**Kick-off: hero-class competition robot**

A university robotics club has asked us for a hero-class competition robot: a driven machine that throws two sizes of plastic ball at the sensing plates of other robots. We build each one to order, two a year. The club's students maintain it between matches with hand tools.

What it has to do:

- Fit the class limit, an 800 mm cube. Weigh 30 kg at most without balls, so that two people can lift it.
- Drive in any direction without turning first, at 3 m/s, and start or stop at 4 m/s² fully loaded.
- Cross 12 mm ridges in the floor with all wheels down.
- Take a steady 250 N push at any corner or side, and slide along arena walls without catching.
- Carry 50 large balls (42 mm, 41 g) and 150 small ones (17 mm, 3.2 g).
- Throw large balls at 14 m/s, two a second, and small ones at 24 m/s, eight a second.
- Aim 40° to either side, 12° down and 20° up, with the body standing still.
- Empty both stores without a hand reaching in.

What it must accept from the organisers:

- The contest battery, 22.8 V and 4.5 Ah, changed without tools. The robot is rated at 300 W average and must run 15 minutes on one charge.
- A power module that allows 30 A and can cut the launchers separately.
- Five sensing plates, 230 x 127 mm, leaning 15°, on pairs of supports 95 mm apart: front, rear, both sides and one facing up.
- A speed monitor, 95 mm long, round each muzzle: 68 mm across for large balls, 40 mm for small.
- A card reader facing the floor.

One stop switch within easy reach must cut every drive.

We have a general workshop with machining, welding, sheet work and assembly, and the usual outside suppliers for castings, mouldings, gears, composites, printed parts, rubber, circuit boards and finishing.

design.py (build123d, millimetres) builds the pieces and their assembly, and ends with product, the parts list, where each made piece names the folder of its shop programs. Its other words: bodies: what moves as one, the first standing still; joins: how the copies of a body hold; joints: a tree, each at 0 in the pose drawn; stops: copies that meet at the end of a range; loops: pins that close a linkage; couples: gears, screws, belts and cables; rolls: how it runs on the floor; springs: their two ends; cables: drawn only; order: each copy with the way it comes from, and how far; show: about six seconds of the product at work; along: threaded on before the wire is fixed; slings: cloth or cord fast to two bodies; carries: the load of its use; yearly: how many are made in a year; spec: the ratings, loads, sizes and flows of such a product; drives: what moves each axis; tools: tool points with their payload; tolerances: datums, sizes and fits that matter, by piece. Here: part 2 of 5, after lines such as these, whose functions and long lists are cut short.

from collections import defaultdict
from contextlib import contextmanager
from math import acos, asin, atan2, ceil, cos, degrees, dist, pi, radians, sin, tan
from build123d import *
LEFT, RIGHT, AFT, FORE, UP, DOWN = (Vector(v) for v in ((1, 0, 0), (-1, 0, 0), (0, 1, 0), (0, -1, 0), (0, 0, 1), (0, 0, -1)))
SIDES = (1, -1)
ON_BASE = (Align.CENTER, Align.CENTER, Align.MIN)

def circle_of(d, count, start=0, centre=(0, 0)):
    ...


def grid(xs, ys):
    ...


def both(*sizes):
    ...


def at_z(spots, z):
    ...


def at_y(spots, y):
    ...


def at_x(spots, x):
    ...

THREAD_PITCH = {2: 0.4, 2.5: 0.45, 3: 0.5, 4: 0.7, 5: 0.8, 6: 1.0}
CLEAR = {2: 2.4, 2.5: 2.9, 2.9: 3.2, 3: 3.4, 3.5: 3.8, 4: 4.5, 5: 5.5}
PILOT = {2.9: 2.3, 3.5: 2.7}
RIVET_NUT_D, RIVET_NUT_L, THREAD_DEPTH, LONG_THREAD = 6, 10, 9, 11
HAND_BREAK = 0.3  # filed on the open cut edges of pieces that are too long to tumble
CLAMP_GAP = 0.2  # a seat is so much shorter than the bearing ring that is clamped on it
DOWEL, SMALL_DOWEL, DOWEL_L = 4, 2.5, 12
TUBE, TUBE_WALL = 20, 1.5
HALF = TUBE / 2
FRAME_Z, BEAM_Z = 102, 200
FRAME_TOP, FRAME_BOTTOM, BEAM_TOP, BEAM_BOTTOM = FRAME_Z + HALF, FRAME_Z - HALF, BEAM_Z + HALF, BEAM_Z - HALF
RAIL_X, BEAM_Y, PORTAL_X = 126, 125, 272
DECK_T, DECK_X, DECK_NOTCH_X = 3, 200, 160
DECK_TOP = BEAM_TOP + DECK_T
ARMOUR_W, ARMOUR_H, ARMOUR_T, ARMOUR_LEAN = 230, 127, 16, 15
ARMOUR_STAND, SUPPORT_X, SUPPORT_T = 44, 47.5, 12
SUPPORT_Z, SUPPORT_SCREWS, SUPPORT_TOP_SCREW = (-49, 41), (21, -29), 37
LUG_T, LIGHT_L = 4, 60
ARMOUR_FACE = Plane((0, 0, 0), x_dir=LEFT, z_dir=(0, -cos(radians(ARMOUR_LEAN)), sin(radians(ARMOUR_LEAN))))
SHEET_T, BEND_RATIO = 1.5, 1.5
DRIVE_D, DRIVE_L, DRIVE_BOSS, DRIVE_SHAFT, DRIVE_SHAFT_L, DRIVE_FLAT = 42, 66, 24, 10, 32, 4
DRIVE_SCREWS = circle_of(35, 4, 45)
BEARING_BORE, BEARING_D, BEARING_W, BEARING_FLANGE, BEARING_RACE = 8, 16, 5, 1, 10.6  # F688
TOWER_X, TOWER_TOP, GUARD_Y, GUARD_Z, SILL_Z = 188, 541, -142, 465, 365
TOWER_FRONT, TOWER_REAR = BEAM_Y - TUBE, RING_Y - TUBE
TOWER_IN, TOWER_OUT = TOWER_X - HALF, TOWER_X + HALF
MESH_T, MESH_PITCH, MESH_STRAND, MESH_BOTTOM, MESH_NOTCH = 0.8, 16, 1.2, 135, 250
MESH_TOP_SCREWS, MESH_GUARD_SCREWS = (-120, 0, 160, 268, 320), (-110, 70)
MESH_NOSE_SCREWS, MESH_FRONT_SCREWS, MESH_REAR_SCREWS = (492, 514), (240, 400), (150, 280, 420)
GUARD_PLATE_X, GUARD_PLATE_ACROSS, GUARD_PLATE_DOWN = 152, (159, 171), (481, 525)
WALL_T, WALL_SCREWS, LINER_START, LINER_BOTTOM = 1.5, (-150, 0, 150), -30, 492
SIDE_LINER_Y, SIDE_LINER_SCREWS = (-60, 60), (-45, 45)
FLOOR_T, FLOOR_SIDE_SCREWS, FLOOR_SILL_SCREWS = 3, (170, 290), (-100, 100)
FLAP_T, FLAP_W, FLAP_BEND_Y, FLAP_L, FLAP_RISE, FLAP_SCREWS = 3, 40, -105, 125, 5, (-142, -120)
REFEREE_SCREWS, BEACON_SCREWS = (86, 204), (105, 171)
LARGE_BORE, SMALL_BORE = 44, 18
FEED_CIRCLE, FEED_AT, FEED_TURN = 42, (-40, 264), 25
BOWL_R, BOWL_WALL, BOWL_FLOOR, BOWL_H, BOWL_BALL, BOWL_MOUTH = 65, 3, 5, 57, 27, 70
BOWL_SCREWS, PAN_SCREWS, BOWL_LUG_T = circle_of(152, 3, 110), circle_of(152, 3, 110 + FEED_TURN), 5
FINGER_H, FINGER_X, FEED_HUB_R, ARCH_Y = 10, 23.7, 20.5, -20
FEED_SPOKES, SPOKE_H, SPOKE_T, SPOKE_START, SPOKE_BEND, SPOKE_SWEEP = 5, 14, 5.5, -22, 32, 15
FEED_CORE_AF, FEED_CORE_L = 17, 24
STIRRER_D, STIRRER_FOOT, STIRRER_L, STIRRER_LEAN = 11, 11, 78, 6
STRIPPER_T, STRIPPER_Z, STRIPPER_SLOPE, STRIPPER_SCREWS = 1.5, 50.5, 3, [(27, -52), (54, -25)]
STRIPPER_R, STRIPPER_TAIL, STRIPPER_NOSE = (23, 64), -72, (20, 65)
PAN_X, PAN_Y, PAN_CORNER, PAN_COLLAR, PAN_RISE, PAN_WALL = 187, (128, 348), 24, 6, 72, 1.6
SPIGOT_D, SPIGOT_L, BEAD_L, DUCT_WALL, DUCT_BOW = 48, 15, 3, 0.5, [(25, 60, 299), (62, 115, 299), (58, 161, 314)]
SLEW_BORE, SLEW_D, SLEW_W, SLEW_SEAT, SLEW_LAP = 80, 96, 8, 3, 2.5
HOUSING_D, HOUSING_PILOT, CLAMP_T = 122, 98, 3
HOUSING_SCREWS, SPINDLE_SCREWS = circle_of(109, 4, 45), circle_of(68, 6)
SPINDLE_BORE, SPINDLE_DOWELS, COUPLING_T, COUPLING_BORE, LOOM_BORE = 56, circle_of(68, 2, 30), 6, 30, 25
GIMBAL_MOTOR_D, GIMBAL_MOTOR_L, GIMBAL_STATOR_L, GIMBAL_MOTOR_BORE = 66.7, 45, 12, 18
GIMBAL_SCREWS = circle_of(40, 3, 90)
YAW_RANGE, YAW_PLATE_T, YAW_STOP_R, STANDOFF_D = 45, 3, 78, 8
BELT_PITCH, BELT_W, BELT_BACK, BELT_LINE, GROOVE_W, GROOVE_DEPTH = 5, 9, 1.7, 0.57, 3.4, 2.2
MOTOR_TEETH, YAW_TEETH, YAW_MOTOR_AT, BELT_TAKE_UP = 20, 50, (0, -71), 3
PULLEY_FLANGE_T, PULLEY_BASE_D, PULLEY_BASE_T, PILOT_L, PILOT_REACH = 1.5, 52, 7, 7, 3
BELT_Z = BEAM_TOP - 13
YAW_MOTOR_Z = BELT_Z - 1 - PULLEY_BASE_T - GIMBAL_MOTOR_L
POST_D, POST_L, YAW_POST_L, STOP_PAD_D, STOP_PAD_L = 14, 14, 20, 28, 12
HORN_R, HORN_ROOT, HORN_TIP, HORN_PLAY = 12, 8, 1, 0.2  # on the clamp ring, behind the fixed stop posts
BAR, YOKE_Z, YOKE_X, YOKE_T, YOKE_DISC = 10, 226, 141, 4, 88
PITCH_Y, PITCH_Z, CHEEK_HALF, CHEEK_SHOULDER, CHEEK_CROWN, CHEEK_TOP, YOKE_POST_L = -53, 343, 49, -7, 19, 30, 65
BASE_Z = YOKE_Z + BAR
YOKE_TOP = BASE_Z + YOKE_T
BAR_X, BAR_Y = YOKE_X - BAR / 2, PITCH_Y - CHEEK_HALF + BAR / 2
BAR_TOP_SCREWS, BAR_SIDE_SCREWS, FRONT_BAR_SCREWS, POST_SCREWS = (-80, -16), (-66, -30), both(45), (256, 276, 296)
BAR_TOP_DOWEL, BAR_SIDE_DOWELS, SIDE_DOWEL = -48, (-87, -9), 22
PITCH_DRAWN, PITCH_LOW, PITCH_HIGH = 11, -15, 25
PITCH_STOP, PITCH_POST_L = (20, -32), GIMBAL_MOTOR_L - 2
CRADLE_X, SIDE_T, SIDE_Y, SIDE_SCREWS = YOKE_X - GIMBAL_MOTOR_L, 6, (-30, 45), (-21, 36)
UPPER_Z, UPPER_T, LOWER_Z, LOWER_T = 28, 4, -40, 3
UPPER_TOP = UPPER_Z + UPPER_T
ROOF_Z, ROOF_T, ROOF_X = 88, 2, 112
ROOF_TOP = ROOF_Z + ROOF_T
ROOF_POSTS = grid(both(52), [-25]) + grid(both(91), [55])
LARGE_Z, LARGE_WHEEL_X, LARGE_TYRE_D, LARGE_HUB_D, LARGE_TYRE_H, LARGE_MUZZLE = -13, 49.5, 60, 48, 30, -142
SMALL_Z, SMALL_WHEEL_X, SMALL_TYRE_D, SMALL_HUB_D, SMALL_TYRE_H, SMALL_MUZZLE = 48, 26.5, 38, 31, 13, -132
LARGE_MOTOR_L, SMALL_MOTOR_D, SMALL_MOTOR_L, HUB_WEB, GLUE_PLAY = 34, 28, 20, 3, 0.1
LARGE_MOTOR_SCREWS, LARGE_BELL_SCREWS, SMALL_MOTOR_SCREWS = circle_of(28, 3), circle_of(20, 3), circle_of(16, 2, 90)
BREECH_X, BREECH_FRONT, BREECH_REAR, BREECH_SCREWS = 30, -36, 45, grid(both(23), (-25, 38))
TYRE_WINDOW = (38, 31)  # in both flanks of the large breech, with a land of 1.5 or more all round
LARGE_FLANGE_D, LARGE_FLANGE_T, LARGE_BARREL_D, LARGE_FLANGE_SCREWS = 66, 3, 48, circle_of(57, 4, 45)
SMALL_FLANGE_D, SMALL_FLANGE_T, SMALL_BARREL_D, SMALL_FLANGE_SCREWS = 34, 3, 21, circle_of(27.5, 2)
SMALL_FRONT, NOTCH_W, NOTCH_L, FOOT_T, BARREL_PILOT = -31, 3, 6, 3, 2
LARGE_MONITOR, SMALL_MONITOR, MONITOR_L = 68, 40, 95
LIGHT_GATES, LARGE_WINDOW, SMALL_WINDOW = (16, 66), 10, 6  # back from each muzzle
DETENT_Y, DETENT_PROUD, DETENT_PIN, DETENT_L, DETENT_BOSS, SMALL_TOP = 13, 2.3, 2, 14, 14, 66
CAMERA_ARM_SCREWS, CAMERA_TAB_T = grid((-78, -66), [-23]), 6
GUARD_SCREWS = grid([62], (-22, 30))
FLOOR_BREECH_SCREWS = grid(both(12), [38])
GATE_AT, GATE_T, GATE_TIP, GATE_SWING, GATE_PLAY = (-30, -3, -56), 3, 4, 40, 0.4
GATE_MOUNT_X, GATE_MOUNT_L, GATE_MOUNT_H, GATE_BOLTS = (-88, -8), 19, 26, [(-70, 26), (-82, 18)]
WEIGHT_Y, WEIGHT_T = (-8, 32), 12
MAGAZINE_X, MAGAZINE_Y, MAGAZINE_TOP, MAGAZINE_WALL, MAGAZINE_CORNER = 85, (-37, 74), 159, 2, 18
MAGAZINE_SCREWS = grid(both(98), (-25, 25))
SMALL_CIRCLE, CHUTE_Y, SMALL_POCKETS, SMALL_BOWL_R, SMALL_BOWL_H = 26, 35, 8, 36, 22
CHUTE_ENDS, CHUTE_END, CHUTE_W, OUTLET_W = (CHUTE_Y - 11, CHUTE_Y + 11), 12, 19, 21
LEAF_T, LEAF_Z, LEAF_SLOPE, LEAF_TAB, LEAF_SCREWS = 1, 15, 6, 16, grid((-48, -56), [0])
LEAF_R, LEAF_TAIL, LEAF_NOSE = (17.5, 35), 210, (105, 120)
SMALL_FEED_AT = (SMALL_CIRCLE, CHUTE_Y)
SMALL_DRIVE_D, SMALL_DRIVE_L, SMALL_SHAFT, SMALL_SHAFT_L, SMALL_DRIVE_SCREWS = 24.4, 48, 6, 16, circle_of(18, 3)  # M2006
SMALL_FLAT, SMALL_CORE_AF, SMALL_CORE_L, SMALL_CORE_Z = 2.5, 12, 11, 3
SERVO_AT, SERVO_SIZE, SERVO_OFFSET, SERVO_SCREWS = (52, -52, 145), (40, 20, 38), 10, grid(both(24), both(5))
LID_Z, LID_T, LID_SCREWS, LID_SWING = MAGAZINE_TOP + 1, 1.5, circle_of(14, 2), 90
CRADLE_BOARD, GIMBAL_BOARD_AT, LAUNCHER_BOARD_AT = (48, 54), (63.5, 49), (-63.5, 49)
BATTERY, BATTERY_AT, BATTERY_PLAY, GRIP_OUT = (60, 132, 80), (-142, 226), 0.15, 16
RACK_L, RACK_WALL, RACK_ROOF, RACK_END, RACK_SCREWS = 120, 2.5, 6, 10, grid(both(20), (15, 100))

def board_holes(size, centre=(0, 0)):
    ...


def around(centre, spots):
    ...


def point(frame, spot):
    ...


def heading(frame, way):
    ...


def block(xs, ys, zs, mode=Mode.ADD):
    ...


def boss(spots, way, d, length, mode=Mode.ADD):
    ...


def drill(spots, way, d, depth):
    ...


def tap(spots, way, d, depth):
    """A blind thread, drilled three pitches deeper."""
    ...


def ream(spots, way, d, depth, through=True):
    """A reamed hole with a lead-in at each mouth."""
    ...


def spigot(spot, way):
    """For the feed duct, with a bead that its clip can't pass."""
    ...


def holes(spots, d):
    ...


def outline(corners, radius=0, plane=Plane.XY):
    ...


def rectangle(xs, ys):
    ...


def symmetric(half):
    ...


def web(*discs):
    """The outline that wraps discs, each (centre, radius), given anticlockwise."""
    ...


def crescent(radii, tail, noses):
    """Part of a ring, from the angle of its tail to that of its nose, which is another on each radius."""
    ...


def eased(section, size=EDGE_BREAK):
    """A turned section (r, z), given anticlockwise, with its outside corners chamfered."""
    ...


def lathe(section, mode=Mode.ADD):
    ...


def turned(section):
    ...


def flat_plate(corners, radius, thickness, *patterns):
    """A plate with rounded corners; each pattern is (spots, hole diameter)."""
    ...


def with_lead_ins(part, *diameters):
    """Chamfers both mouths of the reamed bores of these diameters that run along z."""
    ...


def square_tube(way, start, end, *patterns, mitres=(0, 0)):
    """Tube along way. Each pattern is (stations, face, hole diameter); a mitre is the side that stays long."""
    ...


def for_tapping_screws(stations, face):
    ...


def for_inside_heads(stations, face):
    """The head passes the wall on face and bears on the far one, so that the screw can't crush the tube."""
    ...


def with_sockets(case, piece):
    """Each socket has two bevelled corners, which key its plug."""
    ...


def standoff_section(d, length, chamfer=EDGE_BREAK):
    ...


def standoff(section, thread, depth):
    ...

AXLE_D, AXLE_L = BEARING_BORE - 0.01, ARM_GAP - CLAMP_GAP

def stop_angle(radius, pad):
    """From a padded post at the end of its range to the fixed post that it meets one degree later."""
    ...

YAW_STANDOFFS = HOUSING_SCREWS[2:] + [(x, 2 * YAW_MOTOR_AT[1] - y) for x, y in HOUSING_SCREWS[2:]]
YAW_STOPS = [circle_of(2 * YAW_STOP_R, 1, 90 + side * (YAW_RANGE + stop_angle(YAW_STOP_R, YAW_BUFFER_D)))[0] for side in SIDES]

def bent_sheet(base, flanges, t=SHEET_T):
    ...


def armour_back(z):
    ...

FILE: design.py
def make_armour():
    top = SUPPORT_Z[1]
    with BuildPart() as armour:
        with BuildSketch(ARMOUR_FACE):
            RectangleRounded(ARMOUR_W, ARMOUR_H, 9)
        extrude(amount=-ARMOUR_T)
        chamfer(armour.faces().sort_by(Axis((0, 0, 0), ARMOUR_FACE.z_dir))[-1].edges(), 2)
        with Locations(ARMOUR_FACE):
            with Locations((0, ARMOUR_H / 2, 0), (0, -ARMOUR_H / 2, 0)):
                Box(70, 12, 8, mode=Mode.SUBTRACT)
            with Locations((0, ARMOUR_H / 2, -10)):
                Box(56, 14, 10)  # socket housing
            with Locations((ARMOUR_W / 2, 0, -8), (-ARMOUR_W / 2, 0, -8)):
                Box(8, LIGHT_L, 10, mode=Mode.SUBTRACT)
            with GridLocations(ARMOUR_W - 28, ARMOUR_H - 30, 2, 2):
                Cylinder(5, 4, mode=Mode.SUBTRACT)
                with Locations((0, 0, -2)):
                    Cylinder(3, 1.5, align=ON_BASE)  # the face plate's screws
        for x in both(SUPPORT_X):
            block((x - SUPPORT_T / 2, x + SUPPORT_T / 2), (armour_back(top) - 1, ARMOUR_STAND - 1), (top, top + LUG_T))
        drill(at_z(grid(both(SUPPORT_X), [SUPPORT_TOP_SCREW]), top), UP, CLEAR[4], LUG_T)
    return with_sockets(armour.part, "Armour")


def make_armour_light():
    with BuildPart() as light:
        extrude(outline([(-4, -LIGHT_L / 2), (0, -LIGHT_L / 2), (0.8, 4 - LIGHT_L / 2), (0.8, LIGHT_L / 2 - 4), (0, LIGHT_L / 2), (-4, LIGHT_L / 2)]), 5, both=True)
    return light.part


def make_armour_support():
    low, high = SUPPORT_Z
    with BuildPart() as support:
        with BuildSketch(Plane.YZ):
            add(outline([(armour_back(low), low), (ARMOUR_STAND, low), (ARMOUR_STAND, high), (armour_back(high), high)]))
            for z0, z1 in ((low + 4, SUPPORT_SCREWS[1] - 7), (SUPPORT_SCREWS[1] + 7, SUPPORT_SCREWS[0] - 7)):
                add(outline([(armour_back(z0) + 4, z0), (ARMOUR_STAND - 4, z0), (ARMOUR_STAND - 4, z1), (armour_back(z1) + 4, z1)], 2), mode=Mode.SUBTRACT)
        extrude(amount=SUPPORT_T / 2, both=True)
        drill(at_y(grid([0], SUPPORT_SCREWS), ARMOUR_STAND), FORE, CLEAR[4], LUG_T)
        drill(at_y(grid([0], SUPPORT_SCREWS), ARMOUR_STAND - LUG_T), FORE, 9, ARMOUR_STAND)
        drill([(0, SUPPORT_TOP_SCREW, high)], DOWN, 4, 11)
    return support.part


# ---- Tower and guard frame

RAIL_ENDS = (GUARD_Y - HALF, TOWER_REAR + HALF)


def for_mesh(stations):
    """On both flanks, so that a post serves on either side."""
    return [for_tapping_screws(stations, face) for face in (LEFT, RIGHT)]


def make_tower_front_post():
    """Its foot stays open, so the edges there are broken."""
    with BuildPart() as post:
        add(square_tube(UP, FRAME_BOTTOM, TOWER_TOP - HALF, *for_inside_heads((FRAME_Z, BEAM_Z), FORE), *for_mesh(MESH_FRONT_SCREWS)))
        chamfer(post.edges().group_by(Axis.Z)[0], HAND_BREAK)
    return post.part


def make_tower_rear_post():
    return square_tube(UP, FRAME_BOTTOM, TOWER_TOP - HALF, *for_inside_heads([FRAME_Z], FORE), *for_mesh(MESH_REAR_SCREWS))


def make_top_rail_left():
    return square_tube(AFT, *RAIL_ENDS, for_tapping_screws(MESH_TOP_SCREWS, LEFT), for_tapping_screws(SIDE_LINER_SCREWS, RIGHT), for_tapping_screws(FLAP_SCREWS, UP))


def make_top_rail_right():
    return square_tube(AFT, *RAIL_ENDS, for_tapping_screws(MESH_TOP_SCREWS, RIGHT), for_tapping_screws(REFEREE_SCREWS, UP))


def make_guard_rail_left():
    return square_tube(AFT, RAIL_ENDS[0], TOWER_FRONT - HALF, for_tapping_screws(MESH_GUARD_SCREWS, LEFT), for_tapping_screws(SIDE_LINER_SCREWS, RIGHT))


def make_guard_rail_right():
    return square_tube(AFT, RAIL_ENDS[0], TOWER_FRONT - HALF, for_tapping_screws(MESH_GUARD_SCREWS, RIGHT))


def make_guard_post():
    return square_tube(UP, GUARD_Z + HALF, TOWER_TOP - HALF, *for_mesh(MESH_NOSE_SCREWS), for_tapping_screws(GUARD_PLATE_DOWN, FORE))


def make_guard_cross_tube():
    return square_tube(LEFT, -TOWER_IN, TOWER_IN, for_tapping_screws(BEACON_SCREWS, UP), for_tapping_screws(both(*GUARD_PLATE_ACROSS), FORE))


GUARD_PLATE_SCREWS = grid(GUARD_PLATE_ACROSS, [TOWER_TOP]) + grid([TOWER_X], GUARD_PLATE_DOWN)


def make_guard_plate():
    """Ties a front corner of the guard and closes the ends of its rails; drawn in (x, z)."""
    top, under, bottom = TOWER_TOP + HALF, TOWER_TOP - HALF, GUARD_Z - HALF
    corners = [(GUARD_PLATE_X, top), (GUARD_PLATE_X, under), (TOWER_IN, under), (TOWER_IN, bottom), (TOWER_OUT, bottom), (TOWER_OUT, top)]
    return flat_plate(corners, 2, SHEET_T, (GUARD_PLATE_SCREWS, CLEAR[3.5]))


def make_top_cross_tube():
    return square_tube(LEFT, -TOWER_IN, TOWER_IN, for_tapping_screws(WALL_SCREWS, FORE))


def make_hopper_sill():
    return square_tube(LEFT, -TOWER_IN, TOWER_IN, for_tapping_screws(WALL_SCREWS, FORE), for_tapping_screws(FLOOR_SILL_SCREWS, DOWN))


def make_hopper_rail():
    return square_tube(AFT, TOWER_FRONT + HALF, TOWER_REAR - HALF, for_tapping_screws(FLOOR_SIDE_SCREWS, DOWN))


SIDE_MESH_SCREWS = (grid(MESH_TOP_SCREWS, [TOWER_TOP]) + grid(MESH_GUARD_SCREWS, [GUARD_Z])
                    + grid([GUARD_Y], MESH_NOSE_SCREWS) + grid([TOWER_FRONT], MESH_FRONT_SCREWS) + grid([TOWER_REAR], MESH_REAR_SCREWS))
HOPPER_SCREWS = grid(WALL_SCREWS, (SILL_Z, TOWER_TOP))


def mesh_panel(corners, fields, screws):
    """Diamond mesh with a bound edge and an eyelet at each screw; fields are the open rectangles (xs, ys)."""
    # The strands of expanded metal stand aslant; here they lie flat
    step, reach = MESH_PITCH / 2, MESH_PITCH / 2 - MESH_STRAND / 2 ** 0.5
    tips = ((reach, 0), (0, reach), (-reach, 0), (0, -reach))
    (left, right), (low, high) = ((min(c[k] for c in corners), max(c[k] for c in corners)) for k in (0, 1))
    centres = [(left + 2 + i * step, high - 6 - j * step) for i in range(int((right - left) / step)) for j in range(int((high - low) / step)) if (i + j) % 2 == 0]
    in_field = lambda x, y: any(xs[0] <= x <= xs[1] and ys[0] <= y <= ys[1] for xs, ys in fields)
    diamonds = [around(c, tips) for c in centres if all(in_field(*p) for p in around(c, grid(both(reach), both(reach)))) and min(abs(c[0] - x) + abs(c[1] - y) for x, y in screws) > reach + 4.5]
    eyelets = [Wire.make_circle(CLEAR[3.5] / 2, Plane((x, y, 0))) for x, y in screws]
    with BuildPart() as mesh:
        extrude(Face(Wire.make_polygon(corners), [Wire.make_polygon(d) for d in diamonds] + eyelets), MESH_T, dir=UP, clean=False)
    return mesh.part


def make_side_mesh():
    (front, rear), top, guard, post = RAIL_ENDS, TOWER_TOP + HALF, GUARD_Z - HALF, TOWER_FRONT - HALF
    notch_y, notch_z = MESH_NOTCH, BEAM_TOP + 6
    corners = [(front, top), (front, guard), (post, guard), (post, notch_z), (notch_y, notch_z), (notch_y, MESH_BOTTOM), (rear, MESH_BOTTOM), (rear, top)]
    fields = [((x + 2, rear - 2), (z + 2, top - 6)) for x, z in ((front, guard), (post, notch_z), (notch_y, MESH_BOTTOM))]
    return mesh_panel(corners, fields, SIDE_MESH_SCREWS)


def make_rear_mesh():
    low, top = SILL_Z - HALF, TOWER_TOP + HALF
    return mesh_panel(rectangle((-TOWER_IN, TOWER_IN), (low, top)), [((2 - TOWER_IN, TOWER_IN - 2), (low + 2, top - 6))], HOPPER_SCREWS)


def make_hopper_wall():
    return flat_plate(rectangle((1 - TOWER_IN, TOWER_IN - 1), (SILL_Z - HALF, TOWER_TOP + HALF)), 3, WALL_T, (HOPPER_SCREWS, CLEAR[3.5]))


def make_hopper_liner():
    return flat_plate(rectangle((LINER_START, TOWER_IN - 1), (LINER_BOTTOM, TOWER_TOP + HALF)), 3, WALL_T, (grid(WALL_SCREWS[1:], [TOWER_TOP]), CLEAR[3.5]))


def make_side_liner():
    return flat_plate(rectangle(SIDE_LINER_Y, (GUARD_Z - HALF, TOWER_TOP + HALF)), 3, WALL_T, (grid(SIDE_LINER_SCREWS, (GUARD_Z, TOWER_TOP)), CLEAR[3.5]))


def flap_base():
    return flat_plate(rectangle((TOWER_IN, TOWER_OUT), (RAIL_ENDS[0], FLAP_BEND_Y)), 0, FLAP_T, (grid([TOWER_X], FLAP_SCREWS), CLEAR[3.5]))


def flap_flanges():
    leaf = [(0, 0), (TUBE, 0), (TUBE, 4), (FLAP_W, 12), (FLAP_W, FLAP_L - 4), (FLAP_W - 4, FLAP_L), (4, FLAP_L), (0, FLAP_L - 4)]
    return [((TOWER_OUT, FLAP_BEND_Y), (TOWER_IN, FLAP_BEND_Y), FLAP_RISE, leaf, [])]


def make_top_flap():
    return bent_sheet(flap_base(), flap_flanges(), FLAP_T)


# ---- Large feeder

FLOOR_SCREWS = grid(both(TOWER_X), FLOOR_SIDE_SCREWS) + grid(FLOOR_SILL_SCREWS, (BEAM_Y, TOWER_REAR))


def make_hopper_floor():
    front, rear = TOWER_FRONT + HALF + 1, TOWER_REAR - HALF - 2
    corners = symmetric([(TOWER_OUT - 1, front), (TOWER_OUT - 1, rear), (TOWER_IN - 2, rear), (TOWER_IN - 2, TOWER_REAR + HALF)])
    with BuildPart() as floor:
        with BuildSketch():
            add(outline(corners, 4))
            holes([FEED_AT], 2 * BOWL_R)
            with Locations((105, 225)):
                RectangleRounded(110, 150, 15, mode=Mode.SUBTRACT)
            holes(FLOOR_SCREWS, CLEAR[3.5])
            holes(around(FEED_AT, PAN_SCREWS), CLEAR[2.9])
            holes(around(BATTERY_AT, RACK_SCREWS), CLEAR[3])
        extrude(amount=FLOOR_T)
    return floor.part


def pan_slope(inset, lift):
    """From the round outlet up to the rim, which lies nearer to the hopper's walls than a ball's middle can."""
    x, front, rear = PAN_X - inset, PAN_Y[0] + inset, PAN_Y[1] - inset
    rim = [Vector(corner) - Vector(FEED_AT) for corner in symmetric([(x, front), (x, rear - PAN_CORNER), (x - PAN_CORNER, rear)])]
    on_outlet = lambda way: way.normalized() * (BOWL_R + PAN_WALL - inset)
    with BuildSketch() as outlet:
        with BuildLine():
            for a, b in zip(rim, rim[1:] + rim[:1]):
                ThreePointArc(on_outlet(a), on_outlet(a.normalized() + b.normalized()), on_outlet(b))
        make_face()
    return [outlet.face().moved(Pos(0, 0, PAN_COLLAR - PAN_WALL + lift)), outline(rim, plane=Plane.XY.offset(PAN_RISE - PAN_WALL + lift))]


def make_hopper_pan():
    """A funnel without a level spot, drawn from the middle of its outlet; its rim is a square lip, one wall high and wide."""
    outlet, rim = pan_slope(0, 0)
    with BuildPart() as pan:
        loft([outlet, rim], ruled=True)
        extrude(rim, PAN_WALL, dir=UP)
        Cylinder(BOWL_R + BOWL_WALL, PAN_COLLAR + 8, align=ON_BASE)
        for x, y in PAN_SCREWS:
            extrude(web(((x, y), 4.5), ((0.85 * x, 0.85 * y), 7)), 16, dir=UP)
        loft(pan_slope(PAN_WALL, PAN_WALL), ruled=True, mode=Mode.SUBTRACT)
        drill([(0, 0, 0)], UP, 2 * BOWL_R + 0.4, PAN_RISE)
        drill(at_z(PAN_SCREWS, 0), UP, PILOT[2.9], PAN_RISE)
    return pan.part


SPOKE_Z = BOWL_FLOOR + FINGER_H + 1.5
STRIPPER_SEAT = Pos(0, 0, STRIPPER_Z) * Rot(-STRIPPER_SLOPE, 0, 0)


def make_feed_bowl():
    """The rotor drives the balls round to the finger and the arch over it, which guide them on both sides of the spokes into the tangential outlet."""
    outer, side = BOWL_R + BOWL_WALL, LARGE_BORE / 2 + BOWL_WALL
    with BuildPart() as arch:
        block((FEED_CIRCLE - side, FEED_CIRCLE + side - 1), (2 - BOWL_MOUTH, ARCH_Y), (SPOKE_Z + SPOKE_H + 1.5, BOWL_H))
        split(bisect_by=Plane(STRIPPER_SEAT), keep=Keep.BOTTOM)
        with Locations(Plane((FEED_CIRCLE, ARCH_Y, BOWL_BALL), z_dir=FORE)):
            Cone(LARGE_BORE / 2 + 1.3, LARGE_BORE / 2 - 1, 12, align=ON_BASE, mode=Mode.SUBTRACT)
    with BuildPart() as bowl:
        Cylinder(outer, BOWL_H, align=ON_BASE)
        block((FEED_CIRCLE - side, FEED_CIRCLE + side), (-BOWL_MOUTH, 0), (0, BOWL_H))
        spigot((FEED_CIRCLE, -BOWL_MOUTH, BOWL_BALL), FORE)
        for x, y in BOWL_SCREWS:
            extrude(web(((x, y), 6), ((0.8 * x, 0.8 * y), 16)).moved(Pos(0, 0, BOWL_H)), BOWL_LUG_T, dir=DOWN)
        drill([(0, 0, BOWL_FLOOR)], UP, 2 * BOWL_R, BOWL_H)
        add(arch.part)
        drill([(FEED_CIRCLE, -1, BOWL_BALL + 0.2)], FORE, LARGE_BORE, BOWL_MOUTH + SPIGOT_L)
        finger = [(FINGER_X - 1.2, -4), (FINGER_X - 2.4, -4.5), (FINGER_X - 7, -15), (FINGER_X - 7, -BOWL_R), (FINGER_X, -BOWL_R), (FINGER_X, -14)]
        extrude(outline(finger, plane=Plane.XY.offset(BOWL_FLOOR)), FINGER_H)
        drill([(0, 0, 0)], UP, DRIVE_BOSS + 0.4, BOWL_FLOOR)
        drill(at_z(DRIVE_SCREWS, 0), UP, CLEAR[4], BOWL_FLOOR)
        drill(at_z(BOWL_SCREWS, BOWL_H), DOWN, CLEAR[2.9], BOWL_LUG_T)
        drill([point(STRIPPER_SEAT, spot) for spot in STRIPPER_SCREWS], heading(STRIPPER_SEAT, DOWN), PILOT[2.9], 12)
    return bowl.part


def make_large_stripper():
    """A springy leaf over the outlet: it turns the upper balls aside, and gives way to one that has only half dropped."""
    with BuildPart() as leaf:
        with BuildSketch():
            add(crescent(STRIPPER_R, STRIPPER_TAIL, STRIPPER_NOSE))
            holes(STRIPPER_SCREWS, CLEAR[2.9])
        extrude(amount=STRIPPER_T)
    return leaf.part


def flatted(d, flat):
    """The section of a D-shaped shaft or bore, with its flat toward +y."""
    with BuildSketch() as shape:
        Circle(d / 2)
        with Locations((0, flat)):
            Rectangle(d, d, align=(Align.CENTER, Align.MIN), mode=Mode.SUBTRACT)
    return shape.face()


def hexagon(flats, length, start=0, mode=Mode.ADD):
    with BuildSketch() as section:
        RegularPolygon(flats / 2, 6, major_radius=False)
    extrude(section.face().moved(Pos(0, 0, start)), length, dir=UP, mode=mode)


ROTOR_CAP, CORE_PLAY = 5, 0.3
FEED_CORE_BORE, SMALL_CORE_BORE = (DRIVE_SHAFT + 0.04, DRIVE_FLAT + 0.03), (SMALL_SHAFT + 0.05, SMALL_FLAT + 0.03)


def make_feed_core():
    """Takes the torque from the shaft's flat, which nylon wouldn't bear."""
    with BuildPart() as core:
        hexagon(FEED_CORE_AF, FEED_CORE_L)
        extrude(flatted(*FEED_CORE_BORE), FEED_CORE_L, dir=UP, mode=Mode.SUBTRACT)
    return core.part


def make_feed_rotor():
    """Drawn from the motor's face. The spokes pass over the finger, and are swept back so that they push along the outlet; the leaning rod stirs the hopper."""
    low, top = DRIVE_SHAFT_L - FEED_CORE_L, DRIVE_SHAFT_L + ROTOR_CAP
    with BuildSketch() as spoke:
        with BuildLine(mode=Mode.PRIVATE) as sweep_back:
            TangentArc((SPOKE_BEND, 0), circle_of(2 * (BOWL_R - SPOKE_T), 1, SPOKE_SWEEP)[0], tangent=(1, 0))
        SlotArc(sweep_back.edge(), SPOKE_T)
        add(outline([(12, -6), (SPOKE_BEND, -SPOKE_T / 2), (SPOKE_BEND, SPOKE_T / 2), (12, 6)]))
    with BuildPart() as rotor:
        lathe([(0, low), (FEED_HUB_R, low), (FEED_HUB_R, top + 2), (8, top + 13), (5, top + 13), (5, top), (0, top)])
        with BuildSketch(Plane.XY.offset(SPOKE_Z)):
            with PolarLocations(0, FEED_SPOKES, SPOKE_START):
                add(spoke.sketch)
        extrude(amount=SPOKE_H)
        boss([(-STIRRER_FOOT, 0, top)], UP.rotate(Axis.Y, -STIRRER_LEAN), STIRRER_D, STIRRER_L)
        fillet(rotor.edges().sort_by(Axis.Z)[-1], 4)
        hexagon(FEED_CORE_AF + CORE_PLAY, DRIVE_SHAFT_L, mode=Mode.SUBTRACT)
        drill([(0, 0, 0)], UP, CLEAR[4], top)
    return rotor.part


# ---- Yaw stage, drawn from the top of the deck

SLEW_TOP = SLEW_SEAT + SLEW_W
SPINDLE_TOP = BASE_Z - DECK_TOP
HOUSING_SECTION = eased([(SLEW_D / 2 - SLEW_LAP, -DECK_T + 0.5), (HOUSING_PILOT / 2, -DECK_T + 0.5), (HOUSING_PILOT / 2, 0), (HOUSING_D / 2, 0), (HOUSING_D / 2, SLEW_TOP - CLAMP_GAP),
                         (SLEW_D / 2 + 0.02, SLEW_TOP - CLAMP_GAP), (SLEW_D / 2 + 0.02, SLEW_SEAT), (SLEW_D / 2 - SLEW_LAP, SLEW_SEAT)])
SPINDLE_SECTION = eased([(SPINDLE_BORE / 2, SLEW_SEAT + CLAMP_GAP), (SLEW_BORE / 2 - 0.02, SLEW_SEAT + CLAMP_GAP), (SLEW_BORE / 2 - 0.02, SLEW_TOP), (SLEW_BORE / 2 + SLEW_LAP, SLEW_TOP),
                         (SLEW_BORE / 2 + SLEW_LAP, SPINDLE_TOP), (SPINDLE_BORE / 2, SPINDLE_TOP)])
COUPLING_SECTION = eased([(COUPLING_BORE / 2, -DECK_T), (SLEW_BORE / 2 + SLEW_LAP, -DECK_T), (SLEW_BORE / 2 + SLEW_LAP, SLEW_SEAT), (SPINDLE_BORE / 2 - 0.02, SLEW_SEAT),
                          (SPINDLE_BORE / 2 - 0.02, SLEW_SEAT + 2), (COUPLING_BORE / 2, SLEW_SEAT + 2)])
YAW_STANDOFF_SECTION = standoff_section(STANDOFF_D, BEAM_TOP - YAW_MOTOR_Z)
STOP_POST_SECTION, YAW_POST_SECTION, PITCH_POST_SECTION = (standoff_section(POST_D, length) for length in (POST_L, YAW_POST_L, PITCH_POST_L))


def drilled_ring(section, spots, d):
    low, high = min(z for _, z in section), max(z for _, z in section)
    with BuildPart() as ring:
        lathe(section)
        drill(at_z(spots, low), UP, d, high - low)
    return ring.part


def make_yaw_housing():
    return drilled_ring(HOUSING_SECTION, HOUSING_SCREWS, CLEAR[4])


def make_yaw_spindle():
    with BuildPart() as spindle:
        add(drilled_ring(SPINDLE_SECTION, SPINDLE_SCREWS, CLEAR[4]))
        ream(at_z(SPINDLE_DOWELS, SPINDLE_TOP), DOWN, DOWEL, SPINDLE_TOP - SLEW_SEAT - CLAMP_GAP)
    return spindle.part


def make_yaw_coupling():
    with BuildPart() as coupling:
        add(drilled_ring(COUPLING_SECTION, GIMBAL_SCREWS, 4))
        drill(at_z(SPINDLE_SCREWS, -DECK_T), UP, 4, COUPLING_T)
    return coupling.part

def make_yaw_clamp_ring():
    """Two horns back the fixed stop posts where the buffer strikes them, so that the deck isn't bent."""
    right, left = YAW_STOPS
    horns = web((left, HORN_R), (right, HORN_R), ((0, 0), HOUSING_D / 2))
    buffer_way = outline([(0, 0), *[(2 * x, 2 * y) for x, y in YAW_STOPS]])
    with BuildPart() as ring:
        with BuildSketch() as shape:
            add(horns)
            add(buffer_way, mode=Mode.SUBTRACT)
            Circle(HOUSING_D / 2)
            holes(YAW_STOPS, POST_D + HORN_PLAY)
            fillet(shape.vertices().filter_by(lambda v: v.Y > 0 and abs(Vector(v).length - HOUSING_D / 2) < 0.1), HORN_ROOT)
            fillet(shape.vertices().filter_by(lambda v: v.Y > left[1]).filter_by(lambda v: Vector(v).length > YAW_STOP_R), HORN_TIP)
            holes([(0, 0)], SLEW_D - 2 * SLEW_LAP)
            holes(HOUSING_SCREWS, CLEAR[4])
        extrude(amount=CLAMP_T)
    return ring.part


def make_yaw_motor_plate():
    """The motor slides in its slots to tension the belt."""
    (right, rear), (left, front) = YAW_STANDOFFS[0], YAW_STANDOFFS[-1]
    with BuildPart() as plate:
        with BuildSketch():
            add(outline(rectangle((right - 7, left + 7), (front - 7, rear + 7)), 7))
            holes(YAW_STANDOFFS, CLEAR[4])
            with Locations(*around(YAW_MOTOR_AT, GIMBAL_SCREWS)):
                SlotCenterToCenter(2 * BELT_TAKE_UP, CLEAR[4], rotation=90, mode=Mode.SUBTRACT)
        extrude(amount=YAW_PLATE_T)
    return plate.part


def tip_radius(teeth):
    return teeth * BELT_PITCH / (2 * pi) - BELT_LINE


def pulley_teeth(teeth, low, high):
    """Round-bottomed grooves for an HTD 5M belt."""
    with BuildSketch() as section:
        Circle(tip_radius(teeth))
        with PolarLocations(tip_radius(teeth), teeth):
            SlotOverall(2 * GROOVE_DEPTH, GROOVE_W, mode=Mode.SUBTRACT)
    extrude(section.face().moved(Pos(0, 0, low)), high - low, dir=UP)


YAW_PULLEY_Z = BELT_Z - 0.5 - PULLEY_FLANGE_T - BEAM_TOP


def make_yaw_pulley():
    """Drawn from the underside of the coupling, whose bore its pilot lines for the loom."""
    bore, rim, pilot = LOOM_BORE / 2, tip_radius(YAW_TEETH) + 2.5, COUPLING_BORE / 2 - 0.1
    low, high, top = YAW_PULLEY_Z + PULLEY_FLANGE_T, YAW_PULLEY_Z + PULLEY_FLANGE_T + BELT_W + 1, DECK_T + SLEW_SEAT + 2
    with BuildPart() as pulley:
        lathe(rectangle((bore, rim), (YAW_PULLEY_Z, low)))
        pulley_teeth(YAW_TEETH, low, high)
        lathe([(bore, high), (rim, high), (rim, high + PULLEY_FLANGE_T), (26, high + PULLEY_FLANGE_T), (26, 0), (pilot, 0), (pilot, top - 0.5), (pilot - 0.5, top), (bore, top)])
        lathe([(0, YAW_PULLEY_Z), (bore + 1.5, YAW_PULLEY_Z), (bore, low), (bore, top - 0.8), (bore + 0.8, top), (0, top)], Mode.SUBTRACT)
        drill(at_z(GIMBAL_SCREWS, YAW_PULLEY_Z), UP, CLEAR[4], -YAW_PULLEY_Z)
    return pulley.part


def make_motor_pulley():
    """Drawn from the face of the rotor, in whose bore it is centred."""
    pilot = GIMBAL_MOTOR_BORE / 2 - 0.1
    with BuildPart() as pulley:
        lathe(eased([(0, -PILOT_REACH), (pilot, -PILOT_REACH), (pilot, 0), (PULLEY_BASE_D / 2, 0), (PULLEY_BASE_D / 2, PULLEY_BASE_T), (0, PULLEY_BASE_T)]))
        pulley_teeth(MOTOR_TEETH, PULLEY_BASE_T, PULLEY_BASE_T + BELT_W + 2.5)
        drill(at_z(GIMBAL_SCREWS, 0), UP, CLEAR[4], PULLEY_BASE_T)
        drill(at_z(GIMBAL_SCREWS, PULLEY_BASE_T), DOWN, 8.2, 3)
    return pulley.part


def make_yaw_belt():
    """Its back, lying on the tips of both pulleys; its 65 teeth are left off."""
    wrap = lambda t: web(((0, 0), tip_radius(YAW_TEETH) + t), (YAW_MOTOR_AT, tip_radius(MOTOR_TEETH) + t))
    outside, inside = wrap(BELT_BACK), wrap(0)
    with BuildPart() as belt:
        extrude(outside, BELT_W, dir=UP)
        extrude(inside, BELT_W, dir=UP, mode=Mode.SUBTRACT)
    return belt.part


def make_yaw_standoff():
    return standoff(YAW_STANDOFF_SECTION, 4, LONG_THREAD)


def stop_post(section, depth):
    with BuildPart() as post:
        lathe(section)
        tap([(0, 0, 0)], UP, 5, depth)
    return post.part


def make_stop_post():
    return stop_post(STOP_POST_SECTION, THREAD_DEPTH)


def make_yaw_stop_post():
    return stop_post(YAW_POST_SECTION, LONG_THREAD)


def make_pitch_stop_post():
    return stop_post(PITCH_POST_SECTION, LONG_THREAD)


# ---- Yoke

YOKE_REAR = PITCH_Y + CHEEK_HALF
BASE_SCREWS = grid(both(BAR_X), BAR_TOP_SCREWS) + grid(FRONT_BAR_SCREWS, [BAR_Y])
CHEEK_SCREWS = grid(BAR_SIDE_SCREWS, [YOKE_Z + BAR / 2]) + grid([BAR_Y], POST_SCREWS)
BASE_DOWELS, CHEEK_DOWELS = grid(both(BAR_X), [BAR_TOP_DOWEL]), grid(BAR_SIDE_DOWELS, [YOKE_Z + BAR / 2])
PITCH_STOP_R, PITCH_STOP_ANGLE = dist((0, 0), PITCH_STOP), degrees(atan2(PITCH_STOP[1], PITCH_STOP[0]))
PITCH_STOPS = [circle_of(2 * PITCH_STOP_R, 1, PITCH_STOP_ANGLE - end - side * stop_angle(PITCH_STOP_R, STOP_PAD_D), (PITCH_Y, PITCH_Z))[0] for end, side in ((PITCH_HIGH, 1), (PITCH_LOW, -1))]


def make_yoke_base():
    with BuildPart() as base:
        with BuildSketch() as shape:
            add(outline(rectangle((-YOKE_X, YOKE_X), (PITCH_Y - CHEEK_HALF, YOKE_REAR))))
            Circle(YOKE_DISC)
            fillet(shape.vertices().filter_by(lambda v: abs(v.Y - YOKE_REAR) < 0.1 and abs(v.X) < YOKE_DISC), 15)
            holes([(0, 0)], 30)
            holes(SPINDLE_SCREWS, CLEAR[4])
            holes([(0, YAW_STOP_R)], CLEAR[5])
            holes(BASE_SCREWS + grid(both(BAR_X), [BAR_Y]), CLEAR[3])
            holes(SPINDLE_DOWELS + BASE_DOWELS, DOWEL)
        extrude(amount=YOKE_T)
    return with_lead_ins(base.part, DOWEL)


def make_yoke_front_bar():
    with BuildPart() as bar:
        Box(2 * YOKE_X, BAR, BAR)
        drill(at_z(grid(both(BAR_X), [0]), BAR / 2), DOWN, CLEAR[3], BAR)
        drill(at_z(grid(FRONT_BAR_SCREWS, [0]), BAR / 2), DOWN, 3, BAR)
    return bar.part


def make_yoke_side_bar():
    with BuildPart() as bar:
        block(both(BAR / 2), (BAR_Y + BAR / 2, YOKE_REAR), both(BAR / 2))
        drill(at_z(grid([0], BAR_TOP_SCREWS), BAR / 2), DOWN, 3, BAR)
        drill(at_x(grid(BAR_SIDE_SCREWS, [0]), BAR / 2), RIGHT, 3, BAR)
        ream([(0, BAR_TOP_DOWEL, BAR / 2)], DOWN, DOWEL, BAR)
        ream(at_x(grid(BAR_SIDE_DOWELS, [0]), BAR / 2), RIGHT, DOWEL, BAR)
    return bar.part


def make_yoke_post():
    with BuildPart() as post:
        Box(BAR, BAR, YOKE_POST_L, align=ON_BASE)
        tap([(0, 0, 0)], UP, 3, THREAD_DEPTH)
        drill(at_x(grid([0], [z - YOKE_TOP for z in POST_SCREWS]), BAR / 2), RIGHT, 3, BAR)
    return post.part


def cheek(seat, *patterns):
    """The seat on the pitch axis and the dowels' holes are reamed in one jig, with the cheek screwed to its side bar."""
    half = [(CHEEK_HALF, YOKE_Z - 2 - PITCH_Z), (CHEEK_HALF, CHEEK_SHOULDER), (CHEEK_CROWN, CHEEK_TOP)]
    plate = flat_plate(around((PITCH_Y, PITCH_Z), symmetric(half)), 6, YOKE_T, (CHEEK_SCREWS, CLEAR[3]), (CHEEK_DOWELS, DOWEL), ([(PITCH_Y, PITCH_Z)], seat), *patterns)
    return with_lead_ins(plate, seat, DOWEL)


def make_motor_cheek():
    return cheek(GIMBAL_MOTOR_BORE, (around((PITCH_Y, PITCH_Z), GIMBAL_SCREWS), CLEAR[4]))


def make_bearing_cheek():
    return cheek(BEARING_D, (PITCH_STOPS, CLEAR[5]))


PILOT_SECTION = eased(rectangle((7, GIMBAL_MOTOR_BORE / 2 - 0.02), (0, PILOT_L)))


def make_motor_pilot():
    """Centres one end of the pitch motor by its bore."""
    return turned(PILOT_SECTION)


IDLER_FLANGE_T, IDLER_SHOULDER = 6, GIMBAL_MOTOR_L - BEARING_FLANGE
IDLER_L = IDLER_SHOULDER + BEARING_W - CLAMP_GAP
IDLER_SECTION = eased([(0, -3), (GIMBAL_MOTOR_BORE / 2 - 0.02, -3), (GIMBAL_MOTOR_BORE / 2 - 0.02, 0), (26, 0), (26, IDLER_FLANGE_T), (8, IDLER_FLANGE_T), (8, IDLER_SHOULDER - 3),
                       (BEARING_RACE / 2, IDLER_SHOULDER - 3), (BEARING_RACE / 2, IDLER_SHOULDER), (AXLE_D / 2, IDLER_SHOULDER), (AXLE_D / 2, IDLER_L), (0, IDLER_L)])


def make_idler_shaft():
    with BuildPart() as shaft:
        lathe(IDLER_SECTION)
        drill(at_z(GIMBAL_SCREWS, 0), UP, 4, IDLER_FLANGE_T)
        tap([(0, 0, IDLER_L)], DOWN, 4, LONG_THREAD)
    return shaft.part


# ---- Cradle and launchers

SIDE_PLATE_SCREWS = grid(both(CRADLE_X - SIDE_T / 2), SIDE_SCREWS)
SIDE_PLATE_DOWELS = grid(both(CRADLE_X - SIDE_T / 2), [SIDE_DOWEL])
LARGE_MOTOR_SPOTS = [(side * (LARGE_WHEEL_X + x), y) for side in SIDES for x, y in LARGE_MOTOR_SCREWS]
SMALL_MOTOR_SPOTS = [spot for x in both(SMALL_WHEEL_X) for spot in around((x, 0), SMALL_MOTOR_SCREWS)]


def make_cradle_side():
    with BuildPart() as side:
        add(flat_plate(rectangle(SIDE_Y, (LOWER_Z, UPPER_Z)), 2, SIDE_T, (GIMBAL_SCREWS, CLEAR[4]), ([PITCH_STOP], CLEAR[5]), ([(0, 0)], GIMBAL_MOTOR_BORE)))
        tap(at_y(grid(SIDE_SCREWS, [SIDE_T / 2]), UPPER_Z), FORE, 3, THREAD_DEPTH - 1)
        tap(at_y(grid(SIDE_SCREWS, [SIDE_T / 2]), LOWER_Z), AFT, 3, THREAD_DEPTH - 1)
        ream([(SIDE_DOWEL, UPPER_Z, SIDE_T / 2)], FORE, SMALL_DOWEL, DOWEL_L - UPPER_T + 1, through=False)
    return with_lead_ins(side.part, GIMBAL_MOTOR_BORE)


def make_upper_plate():
    rear = GIMBAL_BOARD_AT[1] + CRADLE_BOARD[1] / 2 + 1
    plate = flat_plate(rectangle((-CRADLE_X, CRADLE_X), (SMALL_FRONT, rear)), 4, UPPER_T,
                       (SIDE_PLATE_SCREWS + LARGE_MOTOR_SPOTS + SMALL_MOTOR_SPOTS + ROOF_POSTS + BREECH_SCREWS, CLEAR[3]),
                       (board_holes(CRADLE_BOARD, GIMBAL_BOARD_AT) + board_holes(CRADLE_BOARD, LAUNCHER_BOARD_AT) + CAMERA_ARM_SCREWS, 3), (SIDE_PLATE_DOWELS, SMALL_DOWEL))
    return with_lead_ins(plate, SMALL_DOWEL)


GATE_SLOT_X, GATE_SLOT_Y = (-32, 24), (GATE_AT[1] - GATE_T - GATE_PLAY, GATE_AT[1] + GATE_PLAY)
LOWER_BREECH_SCREWS = [spot for spot in BREECH_SCREWS if spot[1] < 0]


def make_lower_plate():
    corners = symmetric([(70, BREECH_FRONT), (CRADLE_X + 2, SIDE_Y[0] + 2), (CRADLE_X + 2, SIDE_Y[1])])
    with BuildPart() as plate:
        add(flat_plate(corners, 4, LOWER_T, (SIDE_PLATE_SCREWS + LOWER_BREECH_SCREWS + FLOOR_BREECH_SCREWS + GUARD_SCREWS, CLEAR[3]), (GATE_BOLTS, CLEAR[4]),
                       (grid(both(LARGE_WHEEL_X), [0]), 30), ([(0, DETENT_Y)], DETENT_BOSS + 1)))
        extrude(outline(rectangle(GATE_SLOT_X, (GATE_SLOT_Y[0] - 0.5, GATE_SLOT_Y[1] + 0.5)), 2), LOWER_T, mode=Mode.SUBTRACT)
    return plate.part


GATE_REACH = dist(GATE_AT[::2], (0, LARGE_Z))
GATE_FRAME = Plane(GATE_AT, x_dir=(-GATE_AT[0], 0, LARGE_Z - GATE_AT[2]), z_dir=FORE).location
GATE_SERVO_AT = (GATE_AT[0] - SERVO_OFFSET, GATE_AT[1] + LID_Z - SERVO_AT[2], GATE_AT[2])


def make_gate():
    """Stands across the middle of the bore, so that the waiting ball can't cam it aside; drawn about its pivot."""
    with BuildPart() as gate:
        with BuildSketch():
            add(web(((0, 0), 10), ((GATE_REACH - 2, 0), GATE_TIP)))
            holes(LID_SCREWS, CLEAR[2.5])
        extrude(amount=GATE_T)
    return gate.part


def make_gate_mount():
    x, y, z = GATE_SERVO_AT
    under = LOWER_Z - LOWER_T
    with BuildPart() as mount:
        block(GATE_MOUNT_X, (y, y + GATE_MOUNT_L), (under - GATE_MOUNT_H, under))
        with Locations((x, y, z)):
            Box(SERVO_SIZE[0] + 0.8, 2 * GATE_MOUNT_L, SERVO_SIZE[1] + 0.8, mode=Mode.SUBTRACT)
        drill(at_y(around((x, z), SERVO_SCREWS), y), AFT, PILOT[2.9], 8.5)
        drill(at_z(GATE_BOLTS, under), DOWN, CLEAR[4], GATE_MOUNT_H)
    return mount.part


def make_counterweight():
    """Hangs under the pitch axis against the magazine above it."""
    with BuildPart() as weight:
        block(GATE_MOUNT_X, WEIGHT_Y, (-WEIGHT_T, 0))
        drill(at_z(GATE_BOLTS, 0), DOWN, 4, WEIGHT_T)
    return weight.part


DETENT_TIP = LARGE_Z - LARGE_BORE / 2 + DETENT_PROUD
DETENT_END = DETENT_TIP - DETENT_PIN - DETENT_L


def barrel_seat(mouth, d):
    drill([mouth], AFT, d + 0.3, BARREL_PILOT + 0.3)


def make_large_breech():
    """The gate in the slot of its floor stops the waiting ball 5 short of the wheels; while the gate is open, a detent keeps the next one from rolling in."""
    with BuildPart() as breech:
        block(both(BREECH_X), (BREECH_FRONT, BREECH_REAR), (LOWER_Z, UPPER_Z))
        spigot((0, BREECH_REAR, LARGE_Z), AFT)
        boss([(0, DETENT_Y, DETENT_END)], UP, DETENT_BOSS, DETENT_L)
        barrel_seat((0, BREECH_FRONT, LARGE_Z), LARGE_BARREL_D)
        drill([(0, BREECH_FRONT, LARGE_Z)], AFT, LARGE_BORE, BREECH_REAR - BREECH_FRONT + SPIGOT_L)
        with Locations(Plane((0, BREECH_REAR + SPIGOT_L, LARGE_Z), z_dir=FORE)):
            Cone(SPIGOT_D / 2 - 0.8, LARGE_BORE / 2, 6, align=ON_BASE, mode=Mode.SUBTRACT)  # lead-in for the balls
        drill(at_z(grid(both(LARGE_WHEEL_X), [0]), LOWER_Z), UP, LARGE_TYRE_D + 4, UPPER_Z - LOWER_Z)
        with BuildSketch(Plane.YZ):
            with Locations((0, LARGE_Z)):
                SlotOverall(*TYRE_WINDOW)
        extrude(amount=BREECH_X, both=True, mode=Mode.SUBTRACT)
        drill(at_z(BREECH_SCREWS, UPPER_Z), DOWN, PILOT[2.9], 11)
        drill(at_z(LOWER_BREECH_SCREWS, LOWER_Z), UP, PILOT[2.9], 9)
        drill(at_z(FLOOR_BREECH_SCREWS, LOWER_Z), UP, PILOT[2.9], 7.2)
        block(GATE_SLOT_X, GATE_SLOT_Y, (LOWER_Z, LARGE_Z), Mode.SUBTRACT)
        drill(at_y(around((0, LARGE_Z), LARGE_FLANGE_SCREWS), BREECH_FRONT), AFT, PILOT[2.9], 8)
        drill([(0, DETENT_Y, DETENT_END)], UP, 6 - THREAD_PITCH[6], LARGE_Z - DETENT_END)  # the detent forms its own thread, which keeps its setting
    return breech.part


def make_small_breech():
    """The rotor drops the balls one by one through the roof's slot, and they run round a narrowing bend into the wheels."""
    r = SMALL_BORE / 2
    half, front, rear = r + 3.5, CHUTE_ENDS[0] - r - 1, CHUTE_ENDS[1] + r + 1
    with BuildSketch(Plane.YZ) as bend:
        with BuildLine():
            Polyline((CHUTE_END, SMALL_Z + r), (CHUTE_END, SMALL_Z - r))
            TangentArc((CHUTE_END, SMALL_Z - r), (rear, SMALL_Z - r + rear - CHUTE_END), tangent=(1, 0))
            Polyline((rear, SMALL_Z - r + rear - CHUTE_END), (rear, ROOF_Z), (front, ROOF_Z), (front, SMALL_Z + r + front - CHUTE_END))
            TangentArc((front, SMALL_Z + r + front - CHUTE_END), (CHUTE_END, SMALL_Z + r), tangent=(0, -1))
        make_face()
    with BuildPart() as chute:
        extrude(bend.sketch, CHUTE_W / 2, both=True)
        fillet([edge for edge in chute.edges() if abs(edge.center().X) > 1 and edge.center().Y > CHUTE_END + 0.1 and edge.center().Z < ROOF_Z - 0.1], r - 0.5)
    with BuildPart() as breech:
        side_view = [(SMALL_FRONT, UPPER_TOP), (CHUTE_ENDS[1], UPPER_TOP), (rear + 2.5, SMALL_TOP), (rear + 2.5, ROOF_Z), (front - 3, ROOF_Z), (front - 3, SMALL_TOP + 8), (front - 11, SMALL_TOP), (SMALL_FRONT, SMALL_TOP)]
        extrude(outline(side_view, plane=Plane.YZ), half, both=True)
        block(both(SMALL_FLANGE_D / 2 + 1), (SMALL_FRONT, SMALL_FRONT + 10), (UPPER_TOP, SMALL_TOP))
        for y in {y for _, y in BREECH_SCREWS}:
            block(both(BREECH_SCREWS[0][0] + 4.5), (y - 6, y + 6), (UPPER_TOP, UPPER_TOP + FOOT_T))
        add(chute.part, mode=Mode.SUBTRACT)
        drill([(0, SMALL_FRONT, SMALL_Z)], AFT, SMALL_BORE, CHUTE_END - SMALL_FRONT)
        drill(at_z(grid(both(SMALL_WHEEL_X), [0]), UPPER_TOP), UP, SMALL_TYRE_D + 3, SMALL_TOP - UPPER_TOP)
        drill(at_z(BREECH_SCREWS, UPPER_TOP), UP, CLEAR[2.9], FOOT_T)
        drill(at_y(around((0, SMALL_Z), SMALL_FLANGE_SCREWS), SMALL_FRONT), AFT, PILOT[2.9], 8)
        barrel_seat((0, SMALL_FRONT, SMALL_Z), SMALL_BARREL_D)
    return breech.part


def barrel_section(bore, d, flange_d, flange_t, length):
    return eased([(bore / 2, -BARREL_PILOT), (d / 2, -BARREL_PILOT), (d / 2, 0), (flange_d / 2, 0), (flange_d / 2, flange_t), (d / 2, flange_t), (d / 2, length), (bore / 2, length)])


LARGE_BARREL_L, SMALL_BARREL_L = BREECH_FRONT - LARGE_MUZZLE - 3, SMALL_FRONT - SMALL_MUZZLE - 2
LARGE_BARREL_SECTION = barrel_section(LARGE_BORE, LARGE_BARREL_D, LARGE_FLANGE_D, LARGE_FLANGE_T, LARGE_BARREL_L)
SMALL_BARREL_SECTION = barrel_section(SMALL_BORE, SMALL_BARREL_D, SMALL_FLANGE_D, SMALL_FLANGE_T, SMALL_BARREL_L)


def windows(muzzle, d):
    """Openings across the bore for the light gates of a speed monitor, whose muzzle lies at this z."""
    drill([(-LARGE_MONITOR, 0, muzzle - s) for s in LIGHT_GATES], LEFT, d, 2 * LARGE_MONITOR)


def make_large_barrel():
    with BuildPart() as barrel:
        add(drilled_ring(LARGE_BARREL_SECTION, LARGE_FLANGE_SCREWS, CLEAR[2.9]))
        windows(BREECH_FRONT - LARGE_MUZZLE, LARGE_WINDOW)
    return barrel.part


def make_small_barrel():
    """Over 90 long with a wall over 1, its locating notch upward and the light gates open, as the 17 mm speed monitor asks."""
    with BuildPart() as barrel:
        add(drilled_ring(SMALL_BARREL_SECTION, SMALL_FLANGE_SCREWS, CLEAR[2.9]))
        with BuildSketch(Plane((0, 0, SMALL_BARREL_L), x_dir=UP, z_dir=AFT)):
            SlotOverall(2 * NOTCH_L, NOTCH_W)
        extrude(amount=SMALL_BARREL_D, mode=Mode.SUBTRACT)
        windows(SMALL_FRONT - SMALL_MUZZLE, SMALL_WINDOW)
    return barrel.part


def friction_hub_section(d, bell, low, high):
    """Drawn from the end of the motor's bell, which the hub's skirt surrounds; a lip backs the tyre."""
    face = [(4, -HUB_WEB), (d / 2 - 2, -HUB_WEB), (d / 2 - 2, low)] if low < -HUB_WEB else [(4, low)]
    return eased([*face, (d / 2, low), (d / 2, high), (d / 2 + 1, high), (d / 2 + 1, high + 1), (bell / 2, high + 1), (bell / 2, 0), (4, 0)], 0.3)


LARGE_BELL_Z, SMALL_BELL_Z = UPPER_Z - LARGE_MOTOR_L, UPPER_TOP + SMALL_MOTOR_L
LARGE_TYRE_Z = LARGE_Z - LARGE_TYRE_H / 2 - LARGE_BELL_Z
SMALL_TYRE_Z = SMALL_BELL_Z - SMALL_Z - SMALL_TYRE_H / 2
LARGE_HUB_SECTION = friction_hub_section(LARGE_HUB_D, DRIVE_D, LARGE_TYRE_Z, LARGE_TYRE_Z + LARGE_TYRE_H)
SMALL_HUB_SECTION = friction_hub_section(SMALL_HUB_D, SMALL_MOTOR_D, SMALL_TYRE_Z, SMALL_TYRE_Z + SMALL_TYRE_H)
LARGE_TYRE_SECTION = eased(rectangle(((LARGE_HUB_D + GLUE_PLAY) / 2, LARGE_TYRE_D / 2), (0, LARGE_TYRE_H)), 1)
SMALL_TYRE_SECTION = eased(rectangle(((SMALL_HUB_D + GLUE_PLAY) / 2, SMALL_TYRE_D / 2), (0, SMALL_TYRE_H)), 0.6)
ROOF_POST_SECTION = standoff_section(6, ROOF_Z - UPPER_TOP)


def make_large_friction_hub():
    return drilled_ring(LARGE_HUB_SECTION, LARGE_BELL_SCREWS, CLEAR[3])


def make_small_friction_hub():
    return drilled_ring(SMALL_HUB_SECTION, SMALL_MOTOR_SCREWS, CLEAR[3])


def make_large_tyre():
    return turned(LARGE_TYRE_SECTION)


def make_small_tyre():
    return turned(SMALL_TYRE_SECTION)


def make_roof_post():
    return standoff(ROOF_POST_SECTION, 3, THREAD_DEPTH)


def make_roof():
    """Its outlet is a slot, so that a ball has the time to drop while the rotor drives it on."""
    front, rear = MAGAZINE_Y
    corners = symmetric([(ROOF_X, front), (ROOF_X, rear - MAGAZINE_CORNER), (ROOF_X - MAGAZINE_CORNER, rear)])
    with BuildPart() as roof:
        add(flat_plate(corners, 4, ROOF_T, (ROOF_POSTS + MAGAZINE_SCREWS + around(SMALL_FEED_AT, SMALL_DRIVE_SCREWS), CLEAR[3]), ([SMALL_FEED_AT], 10)))
        with BuildSketch():
            with Locations((0.5, CHUTE_Y)):
                SlotOverall(CHUTE_ENDS[1] - CHUTE_ENDS[0] + SMALL_BORE + 2, OUTLET_W, rotation=90)
        extrude(amount=ROOF_T, mode=Mode.SUBTRACT)
    return roof.part


def magazine_plan(inset=0):
    front, rear, x = MAGAZINE_Y[0] + inset, MAGAZINE_Y[1] - inset, MAGAZINE_X - inset
    return symmetric([(x, front), (x, rear - MAGAZINE_CORNER), (x - MAGAZINE_CORNER, rear)])


LEAF_SEAT = Pos(*SMALL_FEED_AT, ROOF_TOP + LEAF_Z) * Rot(LEAF_SLOPE, 0, 0)


def make_small_stripper():
    """A springy leaf over the outlet: it turns the upper balls aside, gives way to one that has only half dropped, and ramps the others down into the slot."""
    with BuildPart() as leaf:
        with BuildSketch() as shape:
            add(crescent(LEAF_R, LEAF_TAIL, LEAF_NOSE))
            add(outline(rectangle((LEAF_SCREWS[-1][0] - 4, -SMALL_CIRCLE), both(LEAF_TAB / 2)[::-1]), 2))
            fillet(shape.vertices().filter_by(lambda v: abs(dist((v.X, v.Y), (0, 0)) - LEAF_R[1]) < 0.1 and abs(v.Y) < LEAF_TAB / 2 + 0.1), 2)
            holes(LEAF_SCREWS, CLEAR[2.9])
        extrude(amount=LEAF_T)
    return leaf.part
